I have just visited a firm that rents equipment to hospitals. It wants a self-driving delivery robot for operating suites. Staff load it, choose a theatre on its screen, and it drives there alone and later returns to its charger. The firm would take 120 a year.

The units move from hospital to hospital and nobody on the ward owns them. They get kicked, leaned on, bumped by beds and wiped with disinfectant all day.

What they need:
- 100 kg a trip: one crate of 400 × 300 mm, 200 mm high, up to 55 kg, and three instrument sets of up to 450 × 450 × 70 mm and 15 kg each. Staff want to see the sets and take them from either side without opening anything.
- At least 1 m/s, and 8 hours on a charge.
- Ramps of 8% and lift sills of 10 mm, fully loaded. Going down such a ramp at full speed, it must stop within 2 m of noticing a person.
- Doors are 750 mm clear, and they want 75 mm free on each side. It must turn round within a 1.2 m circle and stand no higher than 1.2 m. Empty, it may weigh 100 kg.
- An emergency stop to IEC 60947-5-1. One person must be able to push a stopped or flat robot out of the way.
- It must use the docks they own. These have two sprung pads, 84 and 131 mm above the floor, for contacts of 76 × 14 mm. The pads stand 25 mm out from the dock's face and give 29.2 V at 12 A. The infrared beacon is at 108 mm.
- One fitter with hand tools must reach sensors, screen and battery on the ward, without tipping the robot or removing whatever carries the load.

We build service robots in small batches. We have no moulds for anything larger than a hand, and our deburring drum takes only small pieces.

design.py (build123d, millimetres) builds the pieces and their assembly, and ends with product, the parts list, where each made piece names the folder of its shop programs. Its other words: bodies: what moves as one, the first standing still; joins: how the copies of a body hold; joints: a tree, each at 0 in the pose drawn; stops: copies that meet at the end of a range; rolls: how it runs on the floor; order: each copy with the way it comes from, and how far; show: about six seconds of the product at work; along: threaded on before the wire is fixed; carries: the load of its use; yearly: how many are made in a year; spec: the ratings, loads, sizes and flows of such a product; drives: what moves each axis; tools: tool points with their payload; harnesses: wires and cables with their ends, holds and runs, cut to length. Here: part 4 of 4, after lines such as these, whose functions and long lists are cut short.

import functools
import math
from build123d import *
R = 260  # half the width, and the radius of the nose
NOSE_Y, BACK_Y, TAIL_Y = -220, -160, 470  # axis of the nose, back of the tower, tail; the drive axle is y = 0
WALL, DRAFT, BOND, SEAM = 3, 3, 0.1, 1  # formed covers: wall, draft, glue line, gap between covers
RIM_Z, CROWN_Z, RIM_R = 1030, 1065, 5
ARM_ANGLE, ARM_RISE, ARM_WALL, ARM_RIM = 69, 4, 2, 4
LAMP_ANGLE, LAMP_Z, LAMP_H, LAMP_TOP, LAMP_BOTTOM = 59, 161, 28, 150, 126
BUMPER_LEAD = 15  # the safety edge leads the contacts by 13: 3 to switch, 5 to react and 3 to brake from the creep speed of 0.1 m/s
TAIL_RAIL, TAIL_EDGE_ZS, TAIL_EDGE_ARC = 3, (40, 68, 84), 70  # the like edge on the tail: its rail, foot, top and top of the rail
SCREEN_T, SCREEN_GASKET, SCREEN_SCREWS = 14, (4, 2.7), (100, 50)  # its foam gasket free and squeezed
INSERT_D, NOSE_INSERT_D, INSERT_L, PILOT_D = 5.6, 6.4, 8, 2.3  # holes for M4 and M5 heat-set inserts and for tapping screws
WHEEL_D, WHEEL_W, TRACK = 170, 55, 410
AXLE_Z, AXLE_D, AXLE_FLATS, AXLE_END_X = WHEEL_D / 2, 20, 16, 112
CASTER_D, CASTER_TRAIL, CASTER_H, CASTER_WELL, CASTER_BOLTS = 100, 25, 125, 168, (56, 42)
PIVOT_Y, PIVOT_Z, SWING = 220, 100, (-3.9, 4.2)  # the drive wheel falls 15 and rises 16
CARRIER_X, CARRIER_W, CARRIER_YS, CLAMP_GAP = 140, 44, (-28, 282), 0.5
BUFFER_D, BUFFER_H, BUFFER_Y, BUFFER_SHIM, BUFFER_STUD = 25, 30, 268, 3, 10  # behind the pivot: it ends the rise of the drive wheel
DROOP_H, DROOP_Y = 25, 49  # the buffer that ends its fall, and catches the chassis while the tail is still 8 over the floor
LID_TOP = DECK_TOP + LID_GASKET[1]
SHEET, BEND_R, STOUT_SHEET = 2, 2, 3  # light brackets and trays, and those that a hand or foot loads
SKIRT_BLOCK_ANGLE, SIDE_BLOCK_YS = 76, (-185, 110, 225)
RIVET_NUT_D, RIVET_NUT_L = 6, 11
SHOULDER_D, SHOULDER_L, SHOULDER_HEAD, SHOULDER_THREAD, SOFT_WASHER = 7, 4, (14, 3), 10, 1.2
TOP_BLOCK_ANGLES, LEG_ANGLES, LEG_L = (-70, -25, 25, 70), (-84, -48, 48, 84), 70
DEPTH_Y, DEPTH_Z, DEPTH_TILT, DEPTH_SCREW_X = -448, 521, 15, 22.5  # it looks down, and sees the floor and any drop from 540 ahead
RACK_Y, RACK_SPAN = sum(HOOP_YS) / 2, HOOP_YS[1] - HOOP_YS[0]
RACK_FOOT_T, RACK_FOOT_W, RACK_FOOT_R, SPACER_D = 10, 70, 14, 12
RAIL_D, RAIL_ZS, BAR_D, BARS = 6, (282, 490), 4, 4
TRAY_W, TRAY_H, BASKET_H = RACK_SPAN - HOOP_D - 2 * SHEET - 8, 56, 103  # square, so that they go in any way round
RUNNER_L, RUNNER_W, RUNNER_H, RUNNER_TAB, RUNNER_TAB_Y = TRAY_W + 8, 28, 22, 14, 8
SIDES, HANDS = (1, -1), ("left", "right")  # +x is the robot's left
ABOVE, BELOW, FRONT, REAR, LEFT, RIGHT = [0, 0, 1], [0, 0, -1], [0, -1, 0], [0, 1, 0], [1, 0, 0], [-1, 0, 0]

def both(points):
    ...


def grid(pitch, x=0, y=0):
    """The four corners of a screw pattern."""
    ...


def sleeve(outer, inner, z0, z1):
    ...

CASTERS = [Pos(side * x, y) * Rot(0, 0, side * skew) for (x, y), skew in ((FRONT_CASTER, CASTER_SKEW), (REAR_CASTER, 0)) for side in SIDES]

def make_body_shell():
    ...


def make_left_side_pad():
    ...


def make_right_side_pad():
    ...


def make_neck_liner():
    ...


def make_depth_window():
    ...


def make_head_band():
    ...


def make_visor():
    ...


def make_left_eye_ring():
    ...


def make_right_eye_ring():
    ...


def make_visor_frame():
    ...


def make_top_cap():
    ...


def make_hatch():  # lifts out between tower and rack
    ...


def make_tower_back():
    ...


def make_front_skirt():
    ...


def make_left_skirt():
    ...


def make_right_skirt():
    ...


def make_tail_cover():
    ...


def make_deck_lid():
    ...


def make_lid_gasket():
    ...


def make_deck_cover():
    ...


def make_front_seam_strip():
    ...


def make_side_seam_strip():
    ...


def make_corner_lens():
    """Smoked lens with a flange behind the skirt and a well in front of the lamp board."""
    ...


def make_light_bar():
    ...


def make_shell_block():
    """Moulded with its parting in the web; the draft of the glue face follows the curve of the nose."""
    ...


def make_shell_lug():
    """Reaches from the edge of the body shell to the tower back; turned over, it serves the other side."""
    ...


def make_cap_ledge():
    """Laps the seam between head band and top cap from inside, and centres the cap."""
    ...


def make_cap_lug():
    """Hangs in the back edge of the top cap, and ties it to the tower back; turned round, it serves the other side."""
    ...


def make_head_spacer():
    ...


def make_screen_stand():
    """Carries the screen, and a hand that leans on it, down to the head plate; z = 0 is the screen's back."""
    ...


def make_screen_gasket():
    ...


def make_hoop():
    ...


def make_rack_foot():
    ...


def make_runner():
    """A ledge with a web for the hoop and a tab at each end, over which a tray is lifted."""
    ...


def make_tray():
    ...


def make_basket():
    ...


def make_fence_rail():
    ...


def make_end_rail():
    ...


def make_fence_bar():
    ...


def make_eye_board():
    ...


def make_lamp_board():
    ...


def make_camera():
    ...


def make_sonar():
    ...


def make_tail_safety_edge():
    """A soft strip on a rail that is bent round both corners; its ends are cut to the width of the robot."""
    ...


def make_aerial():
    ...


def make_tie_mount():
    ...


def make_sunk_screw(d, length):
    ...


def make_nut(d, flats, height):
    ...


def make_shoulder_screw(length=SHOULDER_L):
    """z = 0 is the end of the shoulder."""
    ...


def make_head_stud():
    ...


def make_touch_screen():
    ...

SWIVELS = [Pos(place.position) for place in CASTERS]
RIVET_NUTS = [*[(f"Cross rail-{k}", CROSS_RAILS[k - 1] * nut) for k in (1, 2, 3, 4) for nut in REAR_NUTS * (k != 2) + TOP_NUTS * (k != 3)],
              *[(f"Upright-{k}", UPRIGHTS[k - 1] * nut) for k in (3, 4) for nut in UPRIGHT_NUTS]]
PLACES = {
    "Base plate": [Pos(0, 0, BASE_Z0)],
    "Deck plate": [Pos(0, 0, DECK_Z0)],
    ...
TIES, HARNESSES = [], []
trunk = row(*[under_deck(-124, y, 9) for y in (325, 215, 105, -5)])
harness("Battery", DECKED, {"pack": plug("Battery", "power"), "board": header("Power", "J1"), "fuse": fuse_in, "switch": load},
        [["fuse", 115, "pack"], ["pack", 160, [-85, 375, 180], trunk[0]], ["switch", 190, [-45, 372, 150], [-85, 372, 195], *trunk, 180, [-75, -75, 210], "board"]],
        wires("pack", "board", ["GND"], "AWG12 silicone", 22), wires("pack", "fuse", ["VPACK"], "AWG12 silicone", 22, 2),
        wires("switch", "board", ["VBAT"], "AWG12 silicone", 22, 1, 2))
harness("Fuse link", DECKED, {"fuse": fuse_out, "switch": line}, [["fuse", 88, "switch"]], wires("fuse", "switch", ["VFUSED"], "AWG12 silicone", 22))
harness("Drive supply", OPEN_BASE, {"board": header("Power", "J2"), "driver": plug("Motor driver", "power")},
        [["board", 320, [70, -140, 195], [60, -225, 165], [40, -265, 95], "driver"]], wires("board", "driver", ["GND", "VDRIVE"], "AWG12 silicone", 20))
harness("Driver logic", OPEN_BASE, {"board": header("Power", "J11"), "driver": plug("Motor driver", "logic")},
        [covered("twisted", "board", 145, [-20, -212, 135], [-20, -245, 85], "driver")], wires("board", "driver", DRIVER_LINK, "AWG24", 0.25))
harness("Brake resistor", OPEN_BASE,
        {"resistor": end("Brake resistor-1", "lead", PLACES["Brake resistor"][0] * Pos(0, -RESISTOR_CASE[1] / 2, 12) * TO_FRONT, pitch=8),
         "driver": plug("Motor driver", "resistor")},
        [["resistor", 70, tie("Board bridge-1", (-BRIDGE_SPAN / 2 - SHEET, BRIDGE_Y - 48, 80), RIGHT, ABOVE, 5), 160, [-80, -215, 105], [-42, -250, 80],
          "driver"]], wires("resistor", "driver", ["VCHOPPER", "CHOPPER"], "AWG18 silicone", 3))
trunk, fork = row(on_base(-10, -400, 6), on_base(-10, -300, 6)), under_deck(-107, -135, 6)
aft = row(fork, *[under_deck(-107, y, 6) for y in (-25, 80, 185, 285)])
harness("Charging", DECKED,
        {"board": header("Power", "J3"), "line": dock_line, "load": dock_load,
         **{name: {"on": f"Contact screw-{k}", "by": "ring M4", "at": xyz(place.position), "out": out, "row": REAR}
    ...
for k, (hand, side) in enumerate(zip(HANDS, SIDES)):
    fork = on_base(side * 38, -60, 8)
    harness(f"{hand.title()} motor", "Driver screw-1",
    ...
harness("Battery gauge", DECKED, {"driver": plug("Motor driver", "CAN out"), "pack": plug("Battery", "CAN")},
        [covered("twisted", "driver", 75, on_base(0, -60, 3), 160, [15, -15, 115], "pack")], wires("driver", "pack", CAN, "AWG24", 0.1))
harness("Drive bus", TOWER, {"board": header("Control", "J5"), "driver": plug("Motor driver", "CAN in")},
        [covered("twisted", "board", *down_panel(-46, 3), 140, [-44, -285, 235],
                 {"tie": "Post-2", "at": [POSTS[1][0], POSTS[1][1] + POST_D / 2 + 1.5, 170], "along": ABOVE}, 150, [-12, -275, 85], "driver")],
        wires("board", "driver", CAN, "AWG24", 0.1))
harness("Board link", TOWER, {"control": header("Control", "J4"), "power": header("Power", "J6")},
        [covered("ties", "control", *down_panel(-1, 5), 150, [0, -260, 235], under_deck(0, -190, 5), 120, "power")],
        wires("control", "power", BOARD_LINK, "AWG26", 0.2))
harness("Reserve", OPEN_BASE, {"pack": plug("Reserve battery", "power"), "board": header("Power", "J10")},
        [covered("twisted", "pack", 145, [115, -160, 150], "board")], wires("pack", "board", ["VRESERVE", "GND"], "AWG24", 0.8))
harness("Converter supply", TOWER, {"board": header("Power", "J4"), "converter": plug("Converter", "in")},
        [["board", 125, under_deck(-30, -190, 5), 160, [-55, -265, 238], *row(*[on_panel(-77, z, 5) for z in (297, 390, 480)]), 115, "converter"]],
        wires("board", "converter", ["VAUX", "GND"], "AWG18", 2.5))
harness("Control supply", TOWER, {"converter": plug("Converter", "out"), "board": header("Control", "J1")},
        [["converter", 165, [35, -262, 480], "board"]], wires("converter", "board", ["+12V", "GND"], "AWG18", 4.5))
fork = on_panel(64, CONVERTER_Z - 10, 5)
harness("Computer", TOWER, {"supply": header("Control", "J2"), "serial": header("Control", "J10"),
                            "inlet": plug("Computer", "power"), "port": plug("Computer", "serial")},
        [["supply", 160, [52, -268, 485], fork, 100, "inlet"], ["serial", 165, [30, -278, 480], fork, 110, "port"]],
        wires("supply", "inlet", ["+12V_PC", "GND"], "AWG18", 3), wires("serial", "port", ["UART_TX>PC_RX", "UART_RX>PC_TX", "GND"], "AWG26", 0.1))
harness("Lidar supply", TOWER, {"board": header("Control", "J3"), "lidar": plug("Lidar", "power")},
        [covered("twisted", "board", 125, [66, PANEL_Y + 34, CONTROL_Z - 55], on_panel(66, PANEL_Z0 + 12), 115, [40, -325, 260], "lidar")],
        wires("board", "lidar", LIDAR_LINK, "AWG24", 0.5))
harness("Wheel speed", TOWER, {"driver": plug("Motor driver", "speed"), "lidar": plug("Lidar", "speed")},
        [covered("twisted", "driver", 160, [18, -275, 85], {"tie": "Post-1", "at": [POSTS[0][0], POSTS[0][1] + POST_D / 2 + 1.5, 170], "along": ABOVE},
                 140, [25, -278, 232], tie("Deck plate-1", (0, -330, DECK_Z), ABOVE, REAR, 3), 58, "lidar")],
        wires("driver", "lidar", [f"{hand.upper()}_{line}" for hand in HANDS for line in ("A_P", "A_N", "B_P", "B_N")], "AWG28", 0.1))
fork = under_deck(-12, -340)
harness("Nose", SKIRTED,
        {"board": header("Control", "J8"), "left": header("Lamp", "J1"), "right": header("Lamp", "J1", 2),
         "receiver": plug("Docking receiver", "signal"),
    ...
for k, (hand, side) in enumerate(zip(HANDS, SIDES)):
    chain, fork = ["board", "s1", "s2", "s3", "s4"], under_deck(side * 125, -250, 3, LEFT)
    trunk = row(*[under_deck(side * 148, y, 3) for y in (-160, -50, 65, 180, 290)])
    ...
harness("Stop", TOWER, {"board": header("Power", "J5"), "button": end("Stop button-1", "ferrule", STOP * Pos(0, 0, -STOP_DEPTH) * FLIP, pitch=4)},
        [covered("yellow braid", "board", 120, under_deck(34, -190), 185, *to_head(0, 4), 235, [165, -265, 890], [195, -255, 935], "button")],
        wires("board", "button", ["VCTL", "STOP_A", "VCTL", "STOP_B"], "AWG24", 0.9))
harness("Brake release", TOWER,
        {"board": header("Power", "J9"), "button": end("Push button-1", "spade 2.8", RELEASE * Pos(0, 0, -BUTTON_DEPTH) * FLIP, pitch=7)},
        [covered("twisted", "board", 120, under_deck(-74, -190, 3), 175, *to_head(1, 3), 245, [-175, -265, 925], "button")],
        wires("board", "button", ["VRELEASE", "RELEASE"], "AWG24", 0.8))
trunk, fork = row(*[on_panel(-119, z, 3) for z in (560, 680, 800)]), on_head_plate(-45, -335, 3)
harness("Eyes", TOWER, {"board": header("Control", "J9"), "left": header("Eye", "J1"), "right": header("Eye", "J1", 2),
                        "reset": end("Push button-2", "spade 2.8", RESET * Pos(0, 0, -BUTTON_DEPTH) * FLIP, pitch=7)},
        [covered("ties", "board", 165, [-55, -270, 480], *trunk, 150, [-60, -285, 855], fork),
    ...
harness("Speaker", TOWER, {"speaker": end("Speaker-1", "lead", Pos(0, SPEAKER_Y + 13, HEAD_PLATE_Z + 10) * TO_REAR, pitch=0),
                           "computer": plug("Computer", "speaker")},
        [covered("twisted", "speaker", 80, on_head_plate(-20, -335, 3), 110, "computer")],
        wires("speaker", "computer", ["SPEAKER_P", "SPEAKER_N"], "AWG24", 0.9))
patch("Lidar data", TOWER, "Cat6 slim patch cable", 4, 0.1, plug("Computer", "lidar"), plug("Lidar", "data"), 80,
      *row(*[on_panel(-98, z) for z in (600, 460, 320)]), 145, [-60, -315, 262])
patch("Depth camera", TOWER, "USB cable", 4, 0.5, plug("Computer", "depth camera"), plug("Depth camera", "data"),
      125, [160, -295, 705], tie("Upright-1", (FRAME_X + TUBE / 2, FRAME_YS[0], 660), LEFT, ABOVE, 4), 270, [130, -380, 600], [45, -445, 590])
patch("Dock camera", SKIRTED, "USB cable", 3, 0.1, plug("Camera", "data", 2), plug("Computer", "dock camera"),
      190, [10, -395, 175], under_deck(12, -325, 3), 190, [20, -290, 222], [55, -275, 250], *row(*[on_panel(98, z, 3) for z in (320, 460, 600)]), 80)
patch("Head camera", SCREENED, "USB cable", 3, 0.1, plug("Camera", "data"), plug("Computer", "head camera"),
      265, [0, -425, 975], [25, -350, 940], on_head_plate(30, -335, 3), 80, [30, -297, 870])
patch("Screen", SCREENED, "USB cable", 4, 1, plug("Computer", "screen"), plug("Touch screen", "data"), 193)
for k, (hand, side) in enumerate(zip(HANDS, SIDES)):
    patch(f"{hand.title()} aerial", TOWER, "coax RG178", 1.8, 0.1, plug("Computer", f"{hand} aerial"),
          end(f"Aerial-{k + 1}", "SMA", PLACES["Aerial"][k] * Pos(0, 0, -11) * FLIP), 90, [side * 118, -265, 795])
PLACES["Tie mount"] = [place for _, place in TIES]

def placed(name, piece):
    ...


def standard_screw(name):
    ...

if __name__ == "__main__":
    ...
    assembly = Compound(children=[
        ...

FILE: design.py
        *placed("Speaker screw", standard_screw("ISO7380 M4x8")),  # Speaker screw
        *placed("Aerial", make_aerial()),  # Aerial
        *placed("Aerial nut", make_nut(6.35, 8, 2)),  # Aerial nut
        *placed("Front skirt", make_front_skirt()),  # Front skirt
        *placed("Front seam strip", make_front_seam_strip()),  # Front seam strip
        *placed("Corner lens", make_corner_lens()),  # Corner lens
        *placed("Light bar", make_light_bar()),  # Light bar
        *placed("Lamp board", make_lamp_board()),  # Lamp board
        *placed("Lamp screw", standard_screw("TAPPING 2.9x9.5")),  # Lamp screw
        *placed("Left skirt", make_left_skirt()),  # Left skirt
        *placed("Right skirt", make_right_skirt()),  # Right skirt
        *placed("Side seam strip", make_side_seam_strip()),  # Side seam strip
        *placed("Tail cover", make_tail_cover()),  # Tail cover
        *placed("Tail safety edge", make_tail_safety_edge()),  # Tail safety edge
        *placed("Tail screw", standard_screw("ISO7380 M4x12")),  # Tail screw
        *placed("Shell block", make_shell_block()),  # Shell block
        *placed("Block insert", sleeve(INSERT_D, 4, -INSERT_L, 0)),  # Block insert
        *placed("Skirt screw", standard_screw("ISO7380 M4x12")),  # Skirt screw
        *placed("Sonar", make_sonar()),  # Sonar
        *placed("Body shell", make_body_shell()),  # Body shell
        *placed("Left side pad", make_left_side_pad()),  # Left side pad
        *placed("Right side pad", make_right_side_pad()),  # Right side pad
        *placed("Neck liner", make_neck_liner()),  # Neck liner
        *placed("Depth window", make_depth_window()),  # Depth window
        *placed("Shell lug", make_shell_lug()),  # Shell lug
        *placed("Lug screw", make_shoulder_screw()),  # Lug screw
        *placed("Shell screw", make_shoulder_screw()),  # Shell screw
        *placed("Camera", make_camera()),  # Camera
        *placed("Head band", make_head_band()),  # Head band
        *placed("Head spacer", make_head_spacer()),  # Head spacer
        *placed("Head stud", make_head_stud()),  # Head stud
        *placed("Head screw", standard_screw("ISO7380 M6x16")),  # Head screw
        *placed("Cap ledge", make_cap_ledge()),  # Cap ledge
        *placed("Cap lug", make_cap_lug()),  # Cap lug
        *placed("Visor frame", make_visor_frame()),  # Visor frame
        *placed("Visor", make_visor()),  # Visor
        *placed("Left eye ring", make_left_eye_ring()),  # Left eye ring
        *placed("Right eye ring", make_right_eye_ring()),  # Right eye ring
        *placed("Eye board", make_eye_board()),  # Eye board
        *placed("Eye screw", standard_screw("TAPPING 2.9x9.5")),  # Eye screw
        *placed("Top cap", make_top_cap()),  # Top cap
        *placed("Touch screen", make_touch_screen()),  # Touch screen
        *placed("Screen gasket", make_screen_gasket()),  # Screen gasket
        *placed("Screen stand", make_screen_stand()),  # Screen stand
        *placed("Screen screw", standard_screw("ISO7380 M4x8")),  # Screen screw
        *placed("Stand screw", standard_screw("ISO7380 M4x12")),  # Stand screw
        *placed("Tower back", make_tower_back()),  # Tower back
        *placed("Back screw", make_shoulder_screw()),  # Back screw
        *placed("Hatch", make_hatch()),  # Hatch
        *placed("Hatch screw", make_shoulder_screw(SHOULDER_L + SHEET)),  # Hatch screw
        *placed("Cover washer", sleeve(SHOULDER_HEAD[0], SHOULDER_D, -SOFT_WASHER, 0)),  # Cover washer
        *placed("Deck cover", make_deck_cover()),  # Deck cover
        *placed("Lid gasket", make_lid_gasket()),  # Lid gasket
        *placed("Deck lid", make_deck_lid()),  # Deck lid
        *placed("Lid screw", make_sunk_screw(4, 10)),  # Lid screw
        *placed("Spacer", sleeve(SPACER_D, 6.4, 0, WALL)),  # Spacer
        *placed("Rack foot", make_rack_foot()),  # Rack foot
        *placed("Rack screw", standard_screw("ISO7380 M6x20")),  # Rack screw
        *placed("Hoop", make_hoop()),  # Hoop
        *placed("Runner", make_runner()),  # Runner
        *placed("Fence rail", make_fence_rail()),  # Fence rail
        *placed("End rail", make_end_rail()),  # End rail
        *placed("Fence bar", make_fence_bar()),  # Fence bar
        *placed("Tray", make_tray()),  # Tray
        *placed("Basket", make_basket()),  # Basket
        *placed("Tie mount", make_tie_mount()),  # Tie mount
    ])


# ---------------------------------------------------------------- the product
WHITE, GREY, PALE, DARK, SMOKE = "#f2f2ee plastic", "#85898e plastic", "#b4b7ba plastic", "#55585b plastic", "#101114 plastic"
ALLOY, SHEET_ALLOY, STEEL, STAINLESS = "aluminium 6061-T6", "aluminium 5052-H32", "mild steel S235", "stainless steel 303"
MADE = [
    ("ABS", WHITE, ["Body shell", "Head band", "Top cap", "Front skirt", "Left skirt", "Right skirt", "Tail cover", "Deck cover"]),
    ("ABS", GREY, ["Tower back", "Neck liner", "Shell block"]),
    ("ABS", PALE, ["Left side pad", "Right side pad"]),
    ("ABS", DARK, ["Front seam strip", "Side seam strip"]),
    ("PC", SMOKE, ["Visor"]),
    ("acrylic", SMOKE, ["Depth window"]),
    ("resin", "#ffffff plastic", ["Left eye ring", "Right eye ring"]),
    ("PA12", "#2a1c1a plastic", ["Corner lens"]),
    ("resin", "#ff6a3c plastic", ["Light bar"]),
    ("PA12", "#9a9d9c plastic", ["Left slit liner", "Right slit liner", "Shell lug", "Cap ledge", "Cap lug"]),
    ("PA12", "#3a3630 plastic", ["Visor frame", "Contact carrier"]),
    ("brass C360", "brass", ["Charging contact"]),
    (ALLOY, "aluminium", ["Base plate", "Deck plate", "Post", "Pivot post", "Wheel carrier", "Head spacer"]),
    (SHEET_ALLOY, "aluminium", ["Board bridge", "Switch bracket", "Skirt rail", "Head plate", "Electronics panel", "Camera bracket", "Stop bracket",
                                "Screen stand", "Upper tail bow"]),
    (SHEET_ALLOY, "#85898e paint", ["Hatch"]),
    (SHEET_ALLOY, "white paint", ["Tray", "Basket", "Deck lid"]),
    (STEEL, "zinc steel", ["Axle cap", "Caster stool", "Battery tray", "Battery strap", "Lower tail bow"]),
    ("steel S355", "zinc steel", ["Caster arm"]),
    (STEEL, "dark grey paint", ["Frame foot", "Upright", "Cross rail", "Side rail"]),
    (STEEL, "white paint", ["Hoop", "Rack foot", "Runner", "Fence rail", "End rail", "Fence bar"]),
    (STAINLESS, "stainless steel", ["Pivot pin"]),
    ("rubber EPDM", "black rubber", ["Lid gasket"]),
    ("foam", "black rubber", ["Battery pad", "Screen gasket"]),
    ("FR4", "green plastic", ["Power board", "Control board", "Eye board", "Lamp board"]),
]
SCREWS = {  # all that go into metal are set with medium thread lock
    "ISO7380 M6x35": ["Rear caster screw"],
    "ISO7380 M6x30": ["Arm screw"],
    "ISO7380 M6x20": ["Base screw", "Cap screw", "Rack screw"],
    "ISO7380 M6x16": ["Caster screw", "Pin screw", "Head screw"],
    "ISO7380 M6x12": ["Stool screw", "Strap screw", "Frame screw"],
    "ISO7380 M5x10": ["Nose screw"],
    "ISO7380 M4x35": ["Panel bolt"],
    "ISO7380 M4x12": ["Driver screw", "Carrier screw", "Liner screw", "Skirt screw", "Stop screw", "Contact screw", "Panel screw", "Shelf screw",
                      "Plate screw", "Tail screw", "Stand screw"],
    "ISO7380 M4x8": ["Bridge screw", "Bracket screw", "Fuse screw", "Reserve screw", "Rail screw", "Edge screw", "Unit screw", "Speaker screw",
                     "Lidar screw", "Bow screw", "Resistor screw", "Screen screw"],
    "ISO7045 M3x8": ["Board screw", "Camera screw"],
    "TAPPING 2.9x9.5": ["Receiver screw", "Lamp screw", "Eye screw"],
}
HUB = "servo hub motor 170 mm, 24 V 250 W, 10 N m rated, 25 N m peak, with 6004-2RS bearings, Hall sensors, 4096-line magnetic encoder and 12 N m spring brake"
CASTER = "twin-wheel swivel castor 100 mm with ball race, 80 kg"


def thread(male, d, pitch, z0, z1, spots=((0, 0),)):
    return [{"male": male, "d": d, "pitch": pitch, "from": [x, y, z0], "to": [x, y, z1]} for x, y in spots]


def unit(name, finish, material, grams, **more):  # the material is the main one of several
    return {"bought": name, "finish": finish, "material": material, "grams": grams, **more}


BOUGHT = {
    **{name: {"bought": standard, "finish": "zinc steel"} for standard, names in SCREWS.items() for name in names},
    "Deck screw": {"bought": "ISO10642 M6x20"},
    "Caster nut": {"bought": "ISO7040 M6"},
    "Standoff": {"bought": "STANDOFF M3x10"},
    "Clinch nut": {"bought": "CLINCH M4"},
    "Lid screw": {"bought": "ISO10642 M4x10"},
    "Head stud": {"bought": "ISO4026 M4x20"},
    "Dowel": {"bought": "ISO2338 6x16"},
    **{name: unit(f"low-head shoulder screw {SHOULDER_D} x {length} with M4 thread, head {SHOULDER_HEAD[0]}", "stainless steel", STAINLESS, 5.5,
                  threads=thread(True, 4, 0.7, 0, -SHOULDER_THREAD))
       for name, length in (("Shell screw", SHOULDER_L), ("Lug screw", SHOULDER_L), ("Back screw", SHOULDER_L), ("Hatch screw", SHOULDER_L + SHEET))},
    "Cover washer": unit("EPDM washer 14 x 7 x 1.2", "black rubber", "rubber", 0.2),
    "Buffer washer": unit("steel washer 25 x 6.6 x 3", "zinc steel", STEEL, 11),
    "Pin washer": unit("shaft end washer 28 x 6.6 x 3", "zinc steel", STEEL, 14),
    "Block insert": unit("brass heat-set insert M4 x 8, knurl 6.3, for a 5.6 hole", "brass", "brass C360", 1,
                         threads=thread(False, 4, 0.7, 0, -INSERT_L)),
    "Nose insert": unit("brass heat-set insert M5 x 8, knurl 7.1, for a 6.4 hole", "brass", "brass C360", 1.1,
                        threads=thread(False, 5, 0.8, 0, -INSERT_L)),
    "Rivet nut": unit("knurled steel rivet nut M4, small countersunk head", "zinc steel", STEEL, 1.2,
                      threads=thread(False, 4, 0.7, -4, -RIVET_NUT_L)),
    "Contact sleeve": unit("brass spacer 8 x 4.3 x 6", "brass", "brass C360", 1.8),
    "Rail sleeve": unit("steel spacer 8 x 4.3 x 25", "zinc steel", STEEL, 7),
    "Deck grommet": unit("EPDM grommet strip for a 6 mm edge", "black rubber", "rubber", 11),
    "Head grommet": unit("EPDM grommet strip for a 3 mm edge", "black rubber", "rubber", 7),
    "Battery fuse": unit("MIDI fuse 32 V 30 A in a covered holder", "black plastic", "PA6", 40),
    "Spacer": unit("steel spacer 12 x 6.4 x 3", "zinc steel", STEEL, 2),
    "Bush": unit("flanged plain bush 25 x 28 x 16.5, bronze lined with PTFE", "bronze", "phosphor bronze", 20),
    **{name: unit(f"rubber buffer {BUFFER_D} x {height} with a steel stud M6 x 10", "black rubber", "rubber", grams,
                  threads=thread(True, 6, 1, 0, -BUFFER_STUD)) for name, height, grams in (("Lower buffer", BUFFER_H, 26), ("Droop buffer", DROOP_H, 23))},
    "Hub stator": unit(HUB, "steel", "steel C45", 2200),
    "Hub rotor": unit(HUB, "black paint", ALLOY, 1750),
    "Tyre": unit(HUB, "#a9abab plastic", "rubber", 450),
    "Caster plate": unit(CASTER, "zinc steel", STEEL, 170),
    "Caster fork": unit(CASTER, "zinc steel", STEEL, 260),
    "Caster wheel": unit(CASTER, "#6f7275 plastic", "PA6", 220),
    "Battery": unit("LiFePO4 battery pack 25.6 V 50 Ah with BMS protection, thermistors and CAN gauge", "#27508f paint", STEEL, 12000),
    "Reserve battery": unit("LiFePO4 reserve battery 25.6 V 0.6 Ah with BMS protection, thermistor and 2 A fuse", "black plastic", "ABS", 190),
    "Motor driver": unit("two-channel hub servo driver 24 V, 2 x 15 A, 30 A peak, CANopen, with logic supply, quick-stop input, brake chopper and "
                         "encoder outputs", "black paint", ALLOY, 450),
    "Brake resistor": unit("aluminium-housed brake resistor 3.3 ohm, for pulses of 500 J", "aluminium", ALLOY, 115),
    "Computer": unit("fanless industrial computer 12 V 25 W with Wi-Fi", "#3c4046 paint", ALLOY, 1300),
    "Converter": unit("DC-DC converter 24 V to 12 V 10 A", "aluminium", ALLOY, 280),
    "Lidar": unit("2D lidar scanner 270 degrees, 25 m, class 1, 12 V 5 W, Ethernet, protective fields to 3 m with two outputs (OSSD), chosen by a "
                  "complementary input and two encoder inputs", "black plastic", "PC", 450),
    "Depth camera": unit("stereo depth camera, USB 5 V 2 W", "aluminium", ALLOY, 72, threads=thread(False, 3, 0.5, 0, 6, both([(DEPTH_SCREW_X, 0)]))),
    "Camera": unit("barrel camera 12 mm, USB 5 V 0.5 W", "black plastic", "ABS", 8),
    "Sonar": unit("flush ultrasonic sensor 18 mm, 12 V 0.2 W, RS485", WHITE, "ABS", 12),
    "Docking receiver": unit("three-eye infrared docking receiver 5 V", "black plastic", "ABS", 12),
    "Safety edge": unit("pressure-sensitive safety edge with 15 mm stroke on a rail rolled to R250, 8k2 end resistor", WHITE, "PVC", 380),
    "Tail safety edge": unit("pressure-sensitive safety edge with 15 mm stroke on an aluminium rail bent to R100, 8k2 end resistor", WHITE, "PVC", 380),
    "Touch screen": unit("9 inch touch screen module with a metal back, USB-C 5 V 5 W", "#b9cfd2 plastic", "glass", 330,
                         threads=thread(False, 4, 0.7, -SCREEN_T, 7 - SCREEN_T, grid(SCREEN_SCREWS))),
    "Speaker": unit("boxed speaker 4 ohm 3 W", "black plastic", "ABS", 60),
    "Aerial": unit("Wi-Fi stub antenna with SMA bulkhead", "black plastic", "brass C360", 14, threads=thread(True, 6.35, 0.706, 0, -11)),
    "Aerial nut": unit("SMA bulkhead nut 1/4-36", "brass", "brass C360", 0.4, threads=thread(False, 6.35, 0.706, 0, 2)),
    "Stop button": unit("emergency stop button 22 mm, 40 mm head, two NC contacts 24 V 3 A", "#d42a22 plastic", "PA6", 45,
                        threads=thread(True, 22, 1, 0, -14)),
    "Main switch": unit("two-pole rotary main switch 22 mm, 32 V 40 A", "black plastic", "PA6", 140, threads=thread(True, 22, 1, STOUT_SHEET, 10)),
    "Push button": unit("flush momentary push button switch 19 mm, 24 V 3 A", "stainless steel", "stainless steel 304", 22,
                        threads=thread(True, 19, 1, 0, -14)),
    "Stop gasket": unit("EPDM panel gasket 30 x 22.3 x 2, notched for the key", "black rubber", "rubber", 0.7),
    "Button gasket": unit("EPDM panel gasket 22 x 19 x 2", "black rubber", "rubber", 0.2),
    "Switch nut": unit("panel nut M22 x 1", "zinc steel", "brass C360", 6, threads=thread(False, 22, 1, 0, 4)),
    "Button nut": unit("panel nut M19 x 1", "zinc steel", "brass C360", 3, threads=thread(False, 19, 1, 0, 3)),
    "Tie mount": unit("self-adhesive cable tie mount 19 x 19", "white plastic", "PA6", 1),
}

CORNERS = ("front left", "front right", "rear left", "rear right")


def copies(name, *numbers):
    return [f"{name}-{k}" for k in numbers or range(1, len(PLACES[name]) + 1)]


def run_of(k, size):
    """The numbers of the k-th set of so many copies."""
    return range(k * size + 1, (k + 1) * size + 1)


def put(what, way=ABOVE, travel=60):
    return {"put": [what] if isinstance(what, str) else what, "from": way, "travel": travel}


def fit(name, *numbers, travel=25):
    """Steps that bring copies in along their own axes."""
    ways = {}
    for copy in copies(name, *numbers):
        axis = Plane(PLACES[name][int(copy.rpartition("-")[2]) - 1]).z_dir
        ways.setdefault(tuple(round(v, 6) + 0 for v in axis), []).append(copy)
    return [put(names, list(way), travel) for way, names in ways.items()]


def group(name, steps, way=ABOVE, travel=250):
    return [{"group": name, "steps": steps}, put("@" + name, way, travel)]


def outward(angle, sign=1):
    return [sign * math.sin(math.radians(angle)), -sign * math.cos(math.radians(angle)), 0]


def mounts_on(*hosts):
    numbers = [k + 1 for k, (host, _) in enumerate(TIES) if host in hosts]
    return fit("Tie mount", *numbers, travel=10) if numbers else []


def block(k, way):
    return group(f"block {k}", [put(f"Shell block-{k}"), *fit("Block insert", k)], way, 40)


def cover_screws(name, *numbers):
    """Each goes in with its rubber washer on its shoulder."""
    washers = dict(zip(copies("Back screw") + copies("Lug screw") + copies("Hatch screw"), copies("Cover washer")))
    return [step for screw in copies(name, *numbers) for step in group(screw.lower(), [put(screw), put(washers[screw], FRONT, 20)], REAR, 17)]


def caster_steps(k):
    n, (mount, screw) = k + 1, (("Caster stool", "Caster screw"), ("Caster arm", "Rear caster screw"))[k // 2]
    return group(f"{CORNERS[k]} caster", [put(f"{mount}-{k % 2 + 1}"), put([f"Caster plate-{n}", f"Caster fork-{n}", f"Caster wheel-{n}"], BELOW, 80),
                                          *fit(screw, *run_of(k % 2, 4), travel=40),
                                          *[{"put": [nut], "path": [[0, 0, -13], list(Plane(CASTERS[k]).y_dir * 4 * y)]}
                                            for nut, (_, y) in zip(copies("Caster nut", *run_of(k, 4)), grid(CASTER_BOLTS))]])


def drive_steps(k):
    n, out, inward = k + 1, [SIDES[k], 0, 0], [-SIDES[k], 0, 0]
    return group(f"{HANDS[k]} drive", [
        put(f"Wheel carrier-{n}"), *fit("Bush", *run_of(k, 2)), put([f"Hub stator-{n}", f"Hub rotor-{n}", f"Tyre-{n}"], BELOW),
        put(f"Axle cap-{n}", BELOW, 30), *fit("Cap screw", *run_of(k, 4)), *caster_steps(k + 2), *fit("Arm screw", *run_of(k, 4), travel=35),
        put(f"Pivot pin-{n}", inward, 80),
        *group(f"{HANDS[k]} pivot", [put(f"Pivot post-{n}"), put(copies("Dowel", *run_of(k, 2)), BELOW, 20)], out, 90),
        *fit("Pin washer", n), *fit("Pin screw", n)])


def lamp_steps(k):
    n, angle = k + 1, SIDES[k] * LAMP_ANGLE
    return group(f"{HANDS[k]} lamp", [put(f"Corner lens-{n}"), put(f"Light bar-{n}", outward(angle), 30),
                                      put(f"Lamp board-{n}", outward(angle, -1), 20), *fit("Lamp screw", *run_of(k, 2))], outward(angle, -1), 40)


def side_skirt_steps(k):
    out, blocks = [SIDES[k], 0, 0], [b + 2 for b in run_of(k, 3)]
    inward = [-SIDES[k], 0, 0]
    return [*group(f"{HANDS[k]} skirt", [put(f"{HANDS[k].title()} skirt-1"), put(f"Side seam strip-{k + 1}", inward, 20),
                                         *[step for b in blocks for step in block(b, inward)], *fit("Sonar", 4 * k + 2, 4 * k + 3)], out, 80),
            *fit("Skirt screw", *blocks)]


ORDER = [  # on a stand that leaves the underside free
    {"put": ["Base plate-1"]},
    put("Lower tail bow-1"), *fit("Bow screw", *run_of(0, 4)), *fit("Buffer washer"), *fit("Lower buffer"), *fit("Droop buffer"),
    *drive_steps(0), *drive_steps(1), put(copies("Post")), *fit("Base screw"),
    *caster_steps(0), *caster_steps(1), *fit("Stool screw"), *mounts_on("Base plate-1"),
    put("Reserve battery-1"), *fit("Reserve screw"), put("Brake resistor-1"), *fit("Resistor screw"), put("Motor driver-1"), *fit("Driver screw"),
    *group("power unit", [put("Board bridge-1"), put(copies("Standoff", *range(1, 7)), BELOW, 15), put("Power board-1"),
                          *fit("Board screw", *range(1, 7)), *mounts_on("Board bridge-1")]), *fit("Bridge screw"),
    put("Battery tray-1"), put("Battery-1", ABOVE, 200), *group("strap", [put("Battery strap-1"), put(copies("Battery pad"), BELOW, 160)]),
    *fit("Strap screw"),
    put("Switch bracket-1"), *fit("Bracket screw"), put("Main switch-1", FRONT, 30), *fit("Switch nut", 1), put("Battery fuse-1"), *fit("Fuse screw"),
    *group("charging port", [put("Contact carrier-1"), *fit("Nose insert"), *fit("Charging contact"), *fit("Contact sleeve"), *fit("Contact screw"),
                             put("Docking receiver-1", REAR, 30), *fit("Receiver screw")]), *fit("Carrier screw"),
    *group("deck", [put("Deck plate-1"), put([*copies("Skirt rail"), "Upper tail bow-1"], BELOW), *fit("Rail screw"), *fit("Bow screw", *run_of(1, 4)),
                    put("Deck grommet-1", ABOVE, 15), *mounts_on("Deck plate-1")], ABOVE, 100), *fit("Deck screw"),
    *group("tower frame", [put("Frame foot-1"), put(copies("Upright", 1, 3)), put(copies("Side rail", 1, 3), LEFT), put(copies("Cross rail"), RIGHT),
                           put(copies("Upright", 2, 4), RIGHT), put(copies("Side rail", 2, 4), RIGHT), put("Frame foot-2", BELOW),
                           *fit("Rivet nut")]), *fit("Frame screw"), *mounts_on(*copies("Upright")),
    put("Lidar-1"), *fit("Lidar screw"),
    *[{"put": [f"{hand.title()} slit liner-1"], "path": [[0, 0, 40], [0, -200, 0]]} for hand in HANDS], *fit("Liner screw"),
    *group("depth sensor", [put("Camera bracket-1"), *fit("Depth camera"), *fit("Camera screw")], FRONT, 60), *fit("Shelf screw"),
    {"group": "electronics", "steps": [put("Electronics panel-1"), *fit("Clinch nut", *range(1, 9)),
                                       put(copies("Standoff", *range(7, 11)), FRONT, 15), put(["Computer-1", "Converter-1", "Control board-1"], REAR),
                           *fit("Unit screw"), *fit("Board screw", *range(7, 11)), *mounts_on("Electronics panel-1")]},
    {"put": ["@electronics"], "path": [[0, 15, 0], [0, 0, 600]]}, *fit("Panel screw"), *fit("Rail sleeve", travel=30), *fit("Panel bolt", travel=40),
    *group("head plate", [put("Head plate-1"), *fit("Clinch nut", 9, 10), put("Head grommet-1", ABOVE, 15), put("Speaker-1"), *fit("Speaker screw"),
                          *fit("Aerial"), *fit("Aerial nut"), *mounts_on("Head plate-1")], ABOVE, 60), *fit("Plate screw"),
    *group("screen", [put("Screen stand-1"), *fit("Clinch nut", *range(13, 17)), *fit("Touch screen"), *fit("Screen screw"), *fit("Screen gasket")]),
    *fit("Stand screw"),
    *group("front skirt", [put("Front skirt-1"), *lamp_steps(0), *lamp_steps(1), put("Front seam strip-1", ABOVE, 20),
                           *block(1, outward(SKIRT_BLOCK_ANGLE, -1)), *block(2, outward(-SKIRT_BLOCK_ANGLE, -1))], FRONT, 300),
                           *fit("Skirt screw", 1, 2), *fit("Nose screw"),
    put("Safety edge-1", FRONT, 160), *fit("Edge screw"),
    {"group": "back", "steps": [put("Tower back-1"), *fit("Button gasket", 2), *fit("Push button", 2, travel=35), *fit("Button nut", 2, travel=35)]},
    {"put": ["@back"], "path": [[0, 30, 0], [0, 0, 900]]},
    *cover_screws("Back screw", 1, 2, 3, 4), put("Hatch-1", REAR), *cover_screws("Hatch screw"),
    *side_skirt_steps(0), *side_skirt_steps(1),
    *group("tail", [put("Tail cover-1"), *fit("Sonar", 4, 8)], REAR, 130), put("Tail safety edge-1", REAR, 100), *fit("Tail screw"),
    put("Deck cover-1", ABOVE, 60), put(copies("Spacer"), ABOVE, 10),
    *group("lid", [put("Deck lid-1"), put("Lid gasket-1", BELOW)], ABOVE, 60), *fit("Lid screw"),
    *group("rack", [put("Hoop-1"), put(copies("Fence rail", 1, 2), RIGHT, 20), put(copies("Fence rail", 3, 4), LEFT, 20), put("Hoop-2", REAR),
                    put(copies("Rack foot"), BELOW), put("End rail-1", REAR),
                    put(copies("Fence bar", *run_of(0, BARS)), LEFT), put(copies("Fence bar", *run_of(1, BARS)), RIGHT),
                    put(copies("Runner", 1, 3, 5), REAR), put(copies("Runner", 2, 4, 6), FRONT)], ABOVE, 60),
    *[{"put": copies("Rack screw", *run_of(k, 3)), "path": [[0, 0, 60], [0, 25, 0], [SIDES[k % 2] * 120, 0, 0]]} for k in range(4)],
    {"put": ["Tray-1", "Tray-2", "Basket-1"], "path": [[0, 0, RUNNER_TAB + 2], [TRAY_W + 40, 0, 0]]},
    # head and body shell go on last, so they come off first for service
    {"group": "head", "steps": [
        put("Head band-1"), put("Visor frame-1", REAR), put("Visor-1", FRONT), put(["Left eye ring-1", "Right eye ring-1"], REAR),
        put(copies("Eye board"), REAR), *fit("Eye screw"), *fit("Camera", 1),
        *[step for k, angle in enumerate(LEG_ANGLES) for step in block(13 + k, outward(angle, -1))],
        *[step for k in range(1, 5) for step in group(f"head leg {k}", [put(f"Head spacer-{k}"), *fit("Head stud", k)], BELOW, 60)],
        put(copies("Cap ledge")),
        *group("cap", [put("Top cap-1"), put(copies("Cap lug"), BELOW), *fit("Block insert", 17, 18),
                       *fit("Stop gasket"), *fit("Button gasket", 1), *fit("Stop button", travel=45),
                       *group("stop support", [put("Stop bracket-1"), *fit("Clinch nut", 11, 12)], BELOW, 45),
                       *fit("Switch nut", 2, travel=45), *fit("Push button", 1, travel=35), *fit("Button nut", 1, travel=35)], ABOVE, 200)]},
    {"put": ["@head"], "path": [[0, 0, 12], [0, -25, 0], [0, 0, 250]]}, *fit("Head screw"), *fit("Stop screw"), *cover_screws("Back screw", 5, 6),
    *group("body", [put("Body shell-1"), put("Left side pad-1", outward(ARM_ANGLE)), put("Right side pad-1", outward(-ARM_ANGLE)),
                    put("Neck liner-1"), put("Depth window-1", REAR),
                    *[step for k in range(1, 5) for step in group(f"lug {k}", [put(f"Shell lug-{k}"), *fit("Block insert", 18 + k)], (LEFT, RIGHT)[k % 2], 40)],
                    *[step for k, angle in enumerate(TOP_BLOCK_ANGLES) for step in block(9 + k, outward(angle, -1))], *fit("Shell screw"),
                    *fit("Sonar", 1, 5), *fit("Camera", 2)], FRONT, 360),
    *cover_screws("Lug screw"),
]


def joined(kind, host, *guests):
    return [[guest, host, kind] for guest in guests]


JOINS = [
    *[join for k in range(2) for join in joined("press", f"Wheel carrier-{k + 1}", *copies("Bush", *run_of(k, 2)))],
    *[join for k in range(2) for join in joined("press", f"Pivot post-{k + 1}", *copies("Dowel", *run_of(k, 2)))],
    *joined("press", "Board bridge-1", *copies("Standoff", *range(1, 7))),
    *joined("press", "Electronics panel-1", *copies("Standoff", *range(7, 11)), *copies("Clinch nut", *range(1, 9))),
    *joined("press", "Head plate-1", *copies("Clinch nut", 9, 10)),
    *joined("press", "Stop bracket-1", *copies("Clinch nut", 11, 12)),
    *joined("press", "Screen stand-1", *copies("Clinch nut", *range(13, 17))),
    # the rivet nuts are upset with a pulling tool, after the frame is coated
    *[[f"Rivet nut-{k + 1}", host, "crimp"] for k, (host, _) in enumerate(RIVET_NUTS)],
    # each grommet is an open strip, pushed on along the edge
    ["Deck grommet-1", "Deck plate-1", "snap"],
    ["Head grommet-1", "Head plate-1", "snap"],
    # the inserts are set hot; they are drawn without the knurl that melts into the wall
    *joined("press", "Contact carrier-1", *copies("Nose insert")),
    *[[insert, host, "press"] for insert, host in zip(copies("Block insert"), copies("Shell block") + copies("Cap lug") + copies("Shell lug"))],
    # methacrylate adhesive on the covers, acrylic transfer tape under visor and gaskets, sealant round sonars and cameras;
    # blocks and lugs are bonded while screwed to a jig with the hole patterns of the plates, in which the cover stands on its trimmed edge
    *joined("glue", "Front skirt-1", "Front seam strip-1", *copies("Corner lens"), *copies("Shell block", 1, 2)),
    *[[f"Light bar-{k}", f"Corner lens-{k}", "glue"] for k in (1, 2)],
    *joined("glue", "Left skirt-1", "Side seam strip-1", *copies("Shell block", 3, 4, 5), *copies("Sonar", 2, 3)),
    *joined("glue", "Right skirt-1", "Side seam strip-2", *copies("Shell block", 6, 7, 8), *copies("Sonar", 6, 7)),
    *joined("glue", "Tail cover-1", *copies("Sonar", 4, 8)),
    *joined("glue", "Body shell-1", "Left side pad-1", "Right side pad-1", "Neck liner-1", "Depth window-1", "Camera-2", *copies("Shell lug"),
            *copies("Shell block", 9, 10, 11, 12), *copies("Sonar", 1, 5)),
    *joined("glue", "Head band-1", "Visor frame-1", "Top cap-1", "Camera-1", *copies("Shell block", 13, 14, 15, 16)),
    *joined("glue", "Visor-1", "Visor frame-1", "Left eye ring-1", "Right eye ring-1"),
    *joined("glue", "Head band-1", *copies("Cap ledge")),
    *joined("glue", "Top cap-1", *copies("Cap ledge"), *copies("Cap lug")),
    ["Lid gasket-1", "Deck lid-1", "glue"],
    ["Screen gasket-1", "Touch screen-1", "glue"],
    *joined("glue", "Battery strap-1", *copies("Battery pad")),
    *[[f"Tie mount-{k + 1}", host, "glue"] for k, (host, _) in enumerate(TIES)],
    # MIG fillets on the tower frame and the rack; the fence is resistance-welded at its crossings
    *[join for k in range(4) for join in joined("weld", f"Upright-{k + 1}", f"Frame foot-{k % 2 + 1}", *copies("Side rail", k % 2 + 1, k % 2 + 3),
                                                *copies("Cross rail", *run_of(k // 2, 2)))],
    *[join for k in range(2) for join in joined("weld", f"Hoop-{k + 1}", *copies("Rack foot", *run_of(k, 2)), *copies("Runner", k + 1, k + 3, k + 5),
                                                *copies("Fence rail"))],
    *[join for k in range(4) for join in joined("weld", f"Fence rail-{k + 1}", *copies("Fence bar", *run_of(k // 2, BARS)))],
    ["End rail-1", "Hoop-2", "weld"],
    *[[tray, runner, "rests"] for k, tray in enumerate(("Tray-1", "Tray-2", "Basket-1")) for runner in copies("Runner", *run_of(k, 2))],
]

BODIES, JOINTS, STOPS, DRIVES, WHEELS = {"chassis": []}, [], [], [], []

for k, (hand, side) in enumerate(zip(HANDS, SIDES)):
    n, axle = k + 1, [side * TRACK / 2, 0, AXLE_Z]
    BODIES[f"{hand} carrier"] = [f"Wheel carrier-{n}", f"Axle cap-{n}", f"Hub stator-{n}", f"Caster arm-{n}", f"Caster plate-{n + 2}",
                                 *copies("Bush", *run_of(k, 2)), *copies("Caster nut", *run_of(k + 2, 4)),
                                 *[copy for name in ("Cap screw", "Arm screw", "Rear caster screw") for copy in copies(name, *run_of(k, 4))]]
    BODIES[f"{hand} hub"] = [f"Hub rotor-{n}", f"Tyre-{n}"]
    JOINTS += [{"name": f"{hand} suspension", "type": "hinge", "on": "chassis", "moves": f"{hand} carrier", "at": [side * CARRIER_X, PIVOT_Y, PIVOT_Z],
                "axis": RIGHT, "range": list(SWING), "holds_by": "load"},
               {"name": f"{hand} wheel", "type": "hinge", "on": f"{hand} carrier", "moves": f"{hand} hub", "at": axle, "axis": LEFT}]
    STOPS += [{"joint": f"{hand} suspension", "at": angle, "between": [f"Wheel carrier-{n}", f"{buffer}-{n}"]}
              for angle, buffer in zip(SWING, ("Droop buffer", "Lower buffer"))]
    DRIVES += [{"joint": f"{hand} wheel", "by": [f"Hub stator-{n}", f"Hub rotor-{n}"], "rated": 10, "peak": 25, "speed": 810, "brake": True}]  # 135 rpm is 1.2 m/s
    WHEELS += [[f"{hand} wheel", f"Tyre-{n}"]]
for k, corner in enumerate(CORNERS):
    (x, y, _), host = SWIVELS[k].position, "chassis" if k < 2 else f"{HANDS[k % 2]} carrier"
    BODIES[f"{corner} fork"], BODIES[f"{corner} roller"] = [f"Caster fork-{k + 1}"], [f"Caster wheel-{k + 1}"]
    JOINTS += [{"name": f"{corner} swivel", "type": "hinge", "on": host, "moves": f"{corner} fork", "at": [x, y, CASTER_H - 12], "axis": ABOVE},
               {"name": f"{corner} caster", "type": "hinge", "on": f"{corner} fork", "moves": f"{corner} roller",
                "at": [x, y + CASTER_TRAIL, CASTER_D / 2], "axis": LEFT}]
    WHEELS += [[f"{corner} caster", f"Caster wheel-{k + 1}"]]

product = {
    "name": "Hospital delivery robot",
    "yearly": 120,
    "pieces": {**{name: {"folder": name.lower().replace(" ", "_"), "material": material, "finish": finish} for material, finish, names in MADE
                  for name in names}, **BOUGHT},
    "bodies": BODIES,
    "joins": JOINS,
    "joints": JOINTS,
    "stops": STOPS,
    "drives": DRIVES,
    # The tyres bear 290 N empty and 660 N laden. It climbs 8%, and a lift's square step of 10 from 0.3 m/s, on a friction of 0.4.
    # 158 N m hold the empty nose down, against 104 N m from the deck's rated load at the rear hoop.
    "rolls": {"along": FRONT, "wheels": WHEELS},
    # the load lies on the deck and in the three trays, with its centre some 520 high
    "tools": [{"on": "Deck lid-1", "at": [0, RACK_Y, LID_TOP], "payload_kg": 100}],
    "carries": [{"on": ["Deck cover-1", "Deck lid-1"], "newtons": 550}, *[{"on": [tray], "newtons": 150} for tray in ("Tray-1", "Tray-2", "Basket-1")]],
    "harnesses": HARNESSES,
    "order": ORDER,
    "show": [{"move": {"roll": 800}, "seconds": 2.8},
             {"light": True, "seconds": 0.6},
             {"move": {"roll": 720, **{f"{corner} swivel": 180 for corner in CORNERS}}, "seconds": 0.8},
             {"move": {"roll": 0}, "seconds": 1.8}],
    "spec": {"size": [2 * R, TAIL_Y - NOSE_Y + R + 2 * BUMPER_LEAD + TAIL_RAIL, CROWN_Z], "grams": 80000, "volts": 25.6, "watts": 120, "run_hours": 8},
}
